Subject: Half-unit cable tie bar for 19-inch racks

Hello,

We sell rack accessories to network installers and small server rooms. Their patch leads and power cords hang from the plugs, which work loose. We'd like a half-unit cable tie mounting bar that goes across the rack and takes that weight instead. We expect to sell about 3,000 a year. It is a cheap catalogue item, so price matters a great deal.

It must fit standard 19-inch racks: panel width 482.6 mm, hole columns 465.1 mm apart, and at least 450 mm clear between the rails. The holes are 9.5 mm square, at 6.35, 22.23 and 38.1 mm up each 44.45 mm unit. Some racks are up to 1.5 mm out across the columns. Customers have their own M6 screws, 12 mm washers and cage nuts. The bar may be no more than half a unit (22.2 mm) high, and may stand no more than 12 mm proud of the rails because of the doors. Some people will want it facing into the rack, others out.

One bar should take at least eight bundles side by side, using ordinary ties up to 4.8 mm wide or hook-and-loop tape up to 20 mm. A bundle shouldn't creep more than 40 mm along the bar. Allow for 4 kg of cable, all of it at the middle in the worst case, and for somebody tugging or leaning on it just as hard. The middle shouldn't move more than 3 mm, and the bar mustn't stay bent.

It will live indoors in dry equipment rooms, among black equipment. Nothing on it may cut a tie, a cable or a hand. One person with a screwdriver should be able to fit or remove it without disturbing the equipment around it. Please keep it under 200 g, because we post them singly.

Regards,
Purchasing, rack accessories

**Design reasoning**

### What the cables and the rack ask for

Four kilograms is about 40 N. I size for 50 N at mid-span, to leave some margin. It can act in three directions: down, as the cables' weight; out, as a pull off the rails; and in, as a push onto them. The outward and inward cases matter most, because a thin bar is deep vertically and shallow from front to back.

The rack fixes the length at 482.6 mm and the screws at 465.1 mm. It also leaves a strip only 22.2 mm high to work in. Whatever projects must pass a 450 mm opening if the bar is to face either way.

### A strip, a rod or a channel

A flat slotted strip is the simplest answer. At 200 g and full height it could be 3.2 mm thick. Its section at a slot is then 14.2 × 3.2³ / 12 = 39 mm⁴, and 40 N at the middle bows it by FL³/48EI = 10.5 mm if the ends can tilt at their single screws. The limit is 3 mm, so it fails.

A round rod does better. At 7.5 mm diameter it bows 2.6 mm and weighs 161 g between the screws. But it still needs ends that can be screwed down, and nothing on a plain rod stops a tie sliding along it.

I choose a shallow channel: an upright web with a flange bent from its top and bottom edges, and the web running on at each end as a flat ear. It is one piece, with nothing to join. The web carries the tie slots and the flanges supply the stiffness.

### How deep the flanges must be

The channel is 9 mm deep overall, in 1.52 mm sheet. At a tie slot its second moment of area is about 306 mm⁴ for an outward pull and 3,100 mm⁴ for a downward load. Taking the bar as pivoted at its screws, 40 N bows it outward 1.3 mm and 50 N bows it 1.7 mm. A 6 mm channel would bow 4.4 mm at 40 N. Going to the full 12 mm would add weight for stiffness that isn't needed.

With 50 N at the middle the moment is 50 × 465.1 / 4 = 5,814 N·mm. That gives about 108 MPa at the flanges' free edges for an outward pull, and 20 MPa for a downward load. If somebody leans on the bar while 4 kg hangs there, 80 N downward gives 32 MPa; if they tug it outward instead, the two add up to at most 86 + 16 = 102 MPa.

### Ten places to tie

Ten round-ended slots, 35.5 × 8 mm, run in one centred row at a pitch of 40.5 mm. The straight part of each is 27.5 mm long, so 20 mm tape lies flat in it. A tie goes through a slot and round one flange, or through two neighbouring slots and round the 5 mm bridge between them. In a single slot a 4.8 mm tie can wander about 31 mm before the end stops it. Round a bridge it hardly moves.

The slots lie at mid-height, where they cost a downward load little: 1.52 × 8³ / 12 = 65 mm⁴ of about 3,200. Their edges stay 3.9 mm from the start of each bend, more than two thicknesses, so bending does not pull them out of shape.

### The ears, where the bar is weakest

All the load leaves through two flat ears. Each has one mounting slot, 11 × 6.8 mm. After a coat of about 0.08 mm an M6 screw still has 0.3 mm of room above and below, and 2.4 mm to either side. That covers racks that are 1.5 mm out.

The flanges are 442 mm long, and the blends at their ends run out at 448.6 mm. They pass the 450 mm opening with 0.7 mm a side before coating. The blends also stay 2.2 mm clear of a 12 mm washer when the bar is centred.

The usual relief cut where a bend ends would have to reach past the bend. That is 2.82 mm at each edge, or 26% of the ear's 21.4 mm height, taken from the section that can least spare it. I leave the reliefs out. The blank has a 1.5 mm radius in that corner, and bending draws it round into a 3.3 mm blend. The ear keeps its full section, with a modulus of 21.4 × 1.52² / 6 = 8.2 mm³.

Clamped ears resist the bar's bowing, so they see more than a simple support would suggest. With the screws at mid-height, my estimate for a 50 N push is 140 MPa in the middle of the root, with a local peak near 280 MPa in the blends. The screws sit 4.76 mm off that height, so the side of the ear nearer them carries more. If only the 11.9 mm of ear centred on the screw took the moment, 140 MPa would become 140 × 21.4 / 11.9 = 252 MPa, which is past the yield, and the peak in the nearer blend would rise too. The ears may therefore take a set, which the brief forbids. A proof push must settle this before release, and if they do, their steel or shape must change. S355MC, with a yield of 355 MPa, would cover the 252 MPa, but the peak in the blends has still to be worked out, and bending it without reliefs to be tested. If the ears do give, the channel carries the load as if pivoted, at the 108 MPa above.

### Steel and thickness

The material is S235 mild steel, with a yield of 235 MPa. A soft drawing steel such as DC01 bends more easily, but the yield to design with is only about 140 MPa, which leaves the ear roots no margin. Sheet of 2 mm would help the ears but brings the coated bar to about 205 g. Sheet of 1.2 mm would take 38% off the ear's modulus. At 1.52 mm the bar weighs 163 g with its coat.

### Which hole it hangs on

No rack hole lies at the middle of a half unit. The outer holes are 6.35 mm from the unit's boundary, and the middle of the half unit is 11.11 mm from it. I therefore set the mounting slots 4.76 mm off the ears' middle, so that the bar lies within its half unit. Central slots would keep 7.3 mm of metal above and below, but the bar would then sit in the middle of a unit, or overhang the unit's boundary by about 4.4 mm on an outer hole. That is too much for a half-unit bar.

The price is that only 2.5 mm of metal is left beside the slot, and the washer reaches the ear's edge. The slots go towards the unit's nearer boundary: down in the lower half, up in the upper half. In the upper half the bar can hang by that narrow strip. Taken as a beam 11 mm long with 25 N at its middle, the strip sees 25 × 11 / 4 = 69 N·mm, or 42 MPa.

### Making 3,000 a year

A blanking and forming die does not pay at this volume. Roll forming does not suit flat ears on a channel. The blank, about 483 × 34 mm, is laser cut and then bent twice on a press brake.

- **Laser:** the slots are cut before the outline. Webs and holes stay wider than the sheet is thick. Ear and flange corners are rounded to 2.5 mm, for hands and for the paint.
- **Press brake:** both bends share one 1.3 mm inside radius. The channel is 18.4 mm wide inside and 7.5 mm deep, so the punch clears the first flange while the second is bent. Punch and die are as long as the flanges, 442 mm, so that they end short of the ears.
- **Finish:** the edges are brushed by hand, then the bar gets a fine-textured black powder coat, hung by a mounting slot.

The order is: cut, brush, bend one flange, bend the other, gauge, look at the four roots of each lot's first piece for cracks, coat and pack. No parts are bought in. The installer clips two cage nuts into a unit's outer holes, holds the bar on the rails with its mounting slots towards that unit's boundary, starts both screws, centres the bar, tightens, and ties the cables with slack at their plugs.

### Check against the brief

- **Rack fit:** met. The length is the standard 482.6 mm before coating, and the slots take M6 screws at 465.1 ± 1.5 mm.
- **Height, 22.2 mm:** met along the channel, at 21.6 mm coated. The drawn roots may swell to about 22.0 mm, so each lot is gauged there.
- **Keeping within one half unit of the rack:** not shown, even on a unit's outer holes. Centred on its screws, the coated bar has 0.3 mm to spare above and below, or 0.1 mm where the roots swell to 22.0 mm. But it can drop 0.3 mm on its screws, which puts such roots 0.2 mm over the boundary. The swelling must be measured and the bar's height reduced to suit.
- **Projection, 12 mm:** met, at 9.2 mm coated.
- **Facing either way:** met facing out; to be tested facing in. There the blends have only about 0.6 mm a side after coating, so the bar must be centred with care or it rides on a rail's edge.
- **Eight bundles, tie and tape sizes:** met, with ten slots.
- **Creep, 40 mm:** met. A 4.8 mm tie can move about 31 mm, and even the narrowest tie is stopped within the slot's 35.5 mm.
- **Movement, 3 mm:** to be tested. Bending alone gives 1.7 mm at 50 N, but a bundle hanging in front of the bar also twists it, as does a pull above or below the screws.
- **No lasting bend:** not shown. The 252 MPa sum at 50 N is past the yield of S235, though 40 N would give 202 MPa. The ears must pass a proof push, or be changed as above and tested again. The blends may yield at a point, and the ears may yield more widely on the side nearer the screws.
- **Mass, 200 g:** met, at 163 g.
- **Safe edges:** to be checked on each lot after brushing and coating.
- **Black finish:** met, by the powder coat, which also protects the steel well enough in dry rooms.
- **Fitting and removal:** met. Two screws face the installer and, once the ties are cut, the bar draws straight out. Standard panels stop about 0.4 mm short of the boundary, more than the 0.2 mm above, so the panels above and below stay where they are.
- **Low price:** not costed. Cutting, bending, brushing and coating have to be priced at 3,000 a year before release.

The main manufacturing risk is the unrelieved bend end, where the steel stretches hard and could crack. The roots of each lot's first piece are therefore inspected before coating.

design.py (build123d, millimetres) builds the pieces and their assembly, and ends with product, the parts list, where each made piece names the folder of its shop programs. Its other words: bodies: what moves as one, the first standing still; order: each copy with the way it comes from, and how far; stands: false if it is held, hung or bolted down; mounted: what a wall, door or bench holds; carries: the load of its use; yearly: how many are made in a year; spec: the ratings, loads, sizes and flows of such a product; tools: tool points with their payload.

FILE: design.py
from build123d import *


LENGTH = 482.6            # panel width of the 19-inch rack, EIA-310 / IEC 60297
HEIGHT = 21.4             # half a rack unit of 44.45, less 0.8 of room, EIA-310
DEPTH = 9
SHEET = 1.52              # 16 gauge steel
BEND_R = 1.3              # inside radius of both bends
FLANGE_LENGTH = 442       # passes the 450 between the rack's posts, EIA-310
CORNER_R = 2.5            # ears and flanges
BLEND_R = 3.3             # the bends have no reliefs: each draws the ear's edge round into the flange
ROOT_R = 1.5              # that corner in the flat blank, before bending opens it out
BEND_LENGTH = FLANGE_LENGTH + 2 * ROOT_R
MOUNT_SPAN = 465.1        # the rack's hole columns, EIA-310
MOUNT_L, MOUNT_W = 11, 6.8    # for M6 rack screws
MOUNT_DROP = 4.76         # below the ear's middle: the outer hole is 6.35 from the unit's boundary, EIA-310
TIE_L, TIE_W = 35.5, 8
TIE_PITCH, TIE_COUNT = 40.5, 10
CABLE_LOAD = 50           # newtons, the bundles' weight or a tug on them


def make_bar():
    """A slotted channel with two flat ears; its back lies on y = 0 and its flanges point to -y."""
    with BuildPart() as bar:
        # Channel
        with BuildSketch(Plane.YZ) as section:
            Rectangle(DEPTH, HEIGHT, align=(Align.MAX, Align.CENTER))
            with Locations((-SHEET, 0)):
                Rectangle(DEPTH, HEIGHT - 2 * SHEET, align=(Align.MAX, Align.CENTER), mode=Mode.SUBTRACT)
            fillet(section.vertices().group_by(Axis.X)[1], BEND_R)
            fillet(section.vertices().group_by(Axis.X)[-1], BEND_R + SHEET)
        extrude(amount=FLANGE_LENGTH / 2 + 2 * BLEND_R, both=True)

        # Ends of the flanges, blended into the web and rounded at their free corners
        with BuildSketch():
            with Locations((0, -SHEET - DEPTH)), GridLocations(FLANGE_LENGTH + 2 * DEPTH, 0, 2, 1):
                RectangleRounded(2 * DEPTH, 2 * DEPTH, BLEND_R)
        extrude(amount=HEIGHT, both=True, mode=Mode.SUBTRACT)
        fillet(bar.edges().filter_by(Axis.Z).group_by(Axis.Y)[0], CORNER_R)

        # Ears, in the plane of the web and at full height down to their roots
        with BuildSketch(Plane.XZ):
            RectangleRounded(LENGTH, HEIGHT, CORNER_R)
            Rectangle(BEND_LENGTH, HEIGHT, mode=Mode.SUBTRACT)
        extrude(amount=SHEET)

        # Tie slots and mounting slots
        with BuildSketch(Plane.XZ):
            with GridLocations(TIE_PITCH, 0, TIE_COUNT, 1):
                SlotOverall(TIE_L, TIE_W)
            with Locations((0, -MOUNT_DROP)), GridLocations(MOUNT_SPAN, 0, 2, 1):
                SlotOverall(MOUNT_L, MOUNT_W)
        extrude(amount=SHEET, mode=Mode.SUBTRACT)
    return bar.part


if __name__ == "__main__":
    assembly = Compound(children=[
        Location((0, 0, HEIGHT / 2), (0, 0, 90)) * make_bar(),  # Bar-1
    ])

product = {
    "name": "0.5U cable tie bar for 19-inch racks",
    "yearly": 3000,
    "pieces": {"Bar": {"folder": "bar", "material": "mild steel S235",
                       "finish": "black paint"}},  # a fine-textured powder coat
    "bodies": {"bar": ["Bar-1"]},
    "order": [{"put": ["Bar-1"]}],
    "stands": False,
    "mounted": ["Bar-1"],  # held only at its two ears, by the rack's own M6 screws
    "carries": [{"on": ["Bar-1"], "newtons": CABLE_LOAD}],
    "spec": {
        "size": [DEPTH, LENGTH, HEIGHT],
        "grams": 163,     # with its coat
        "mates": [["Bar-1", "rack 19 0.5U"]],
        "swap": {"pull": [1, 0, 0], "grip": "Bar-1", "tools": True},  # a screwdriver for the two rack screws
        "loads": [{"on": "Bar-1", "newtons": CABLE_LOAD, "way": [1, 0, 0], "at": [SHEET, 0, HEIGHT / 2]}],
    },
}
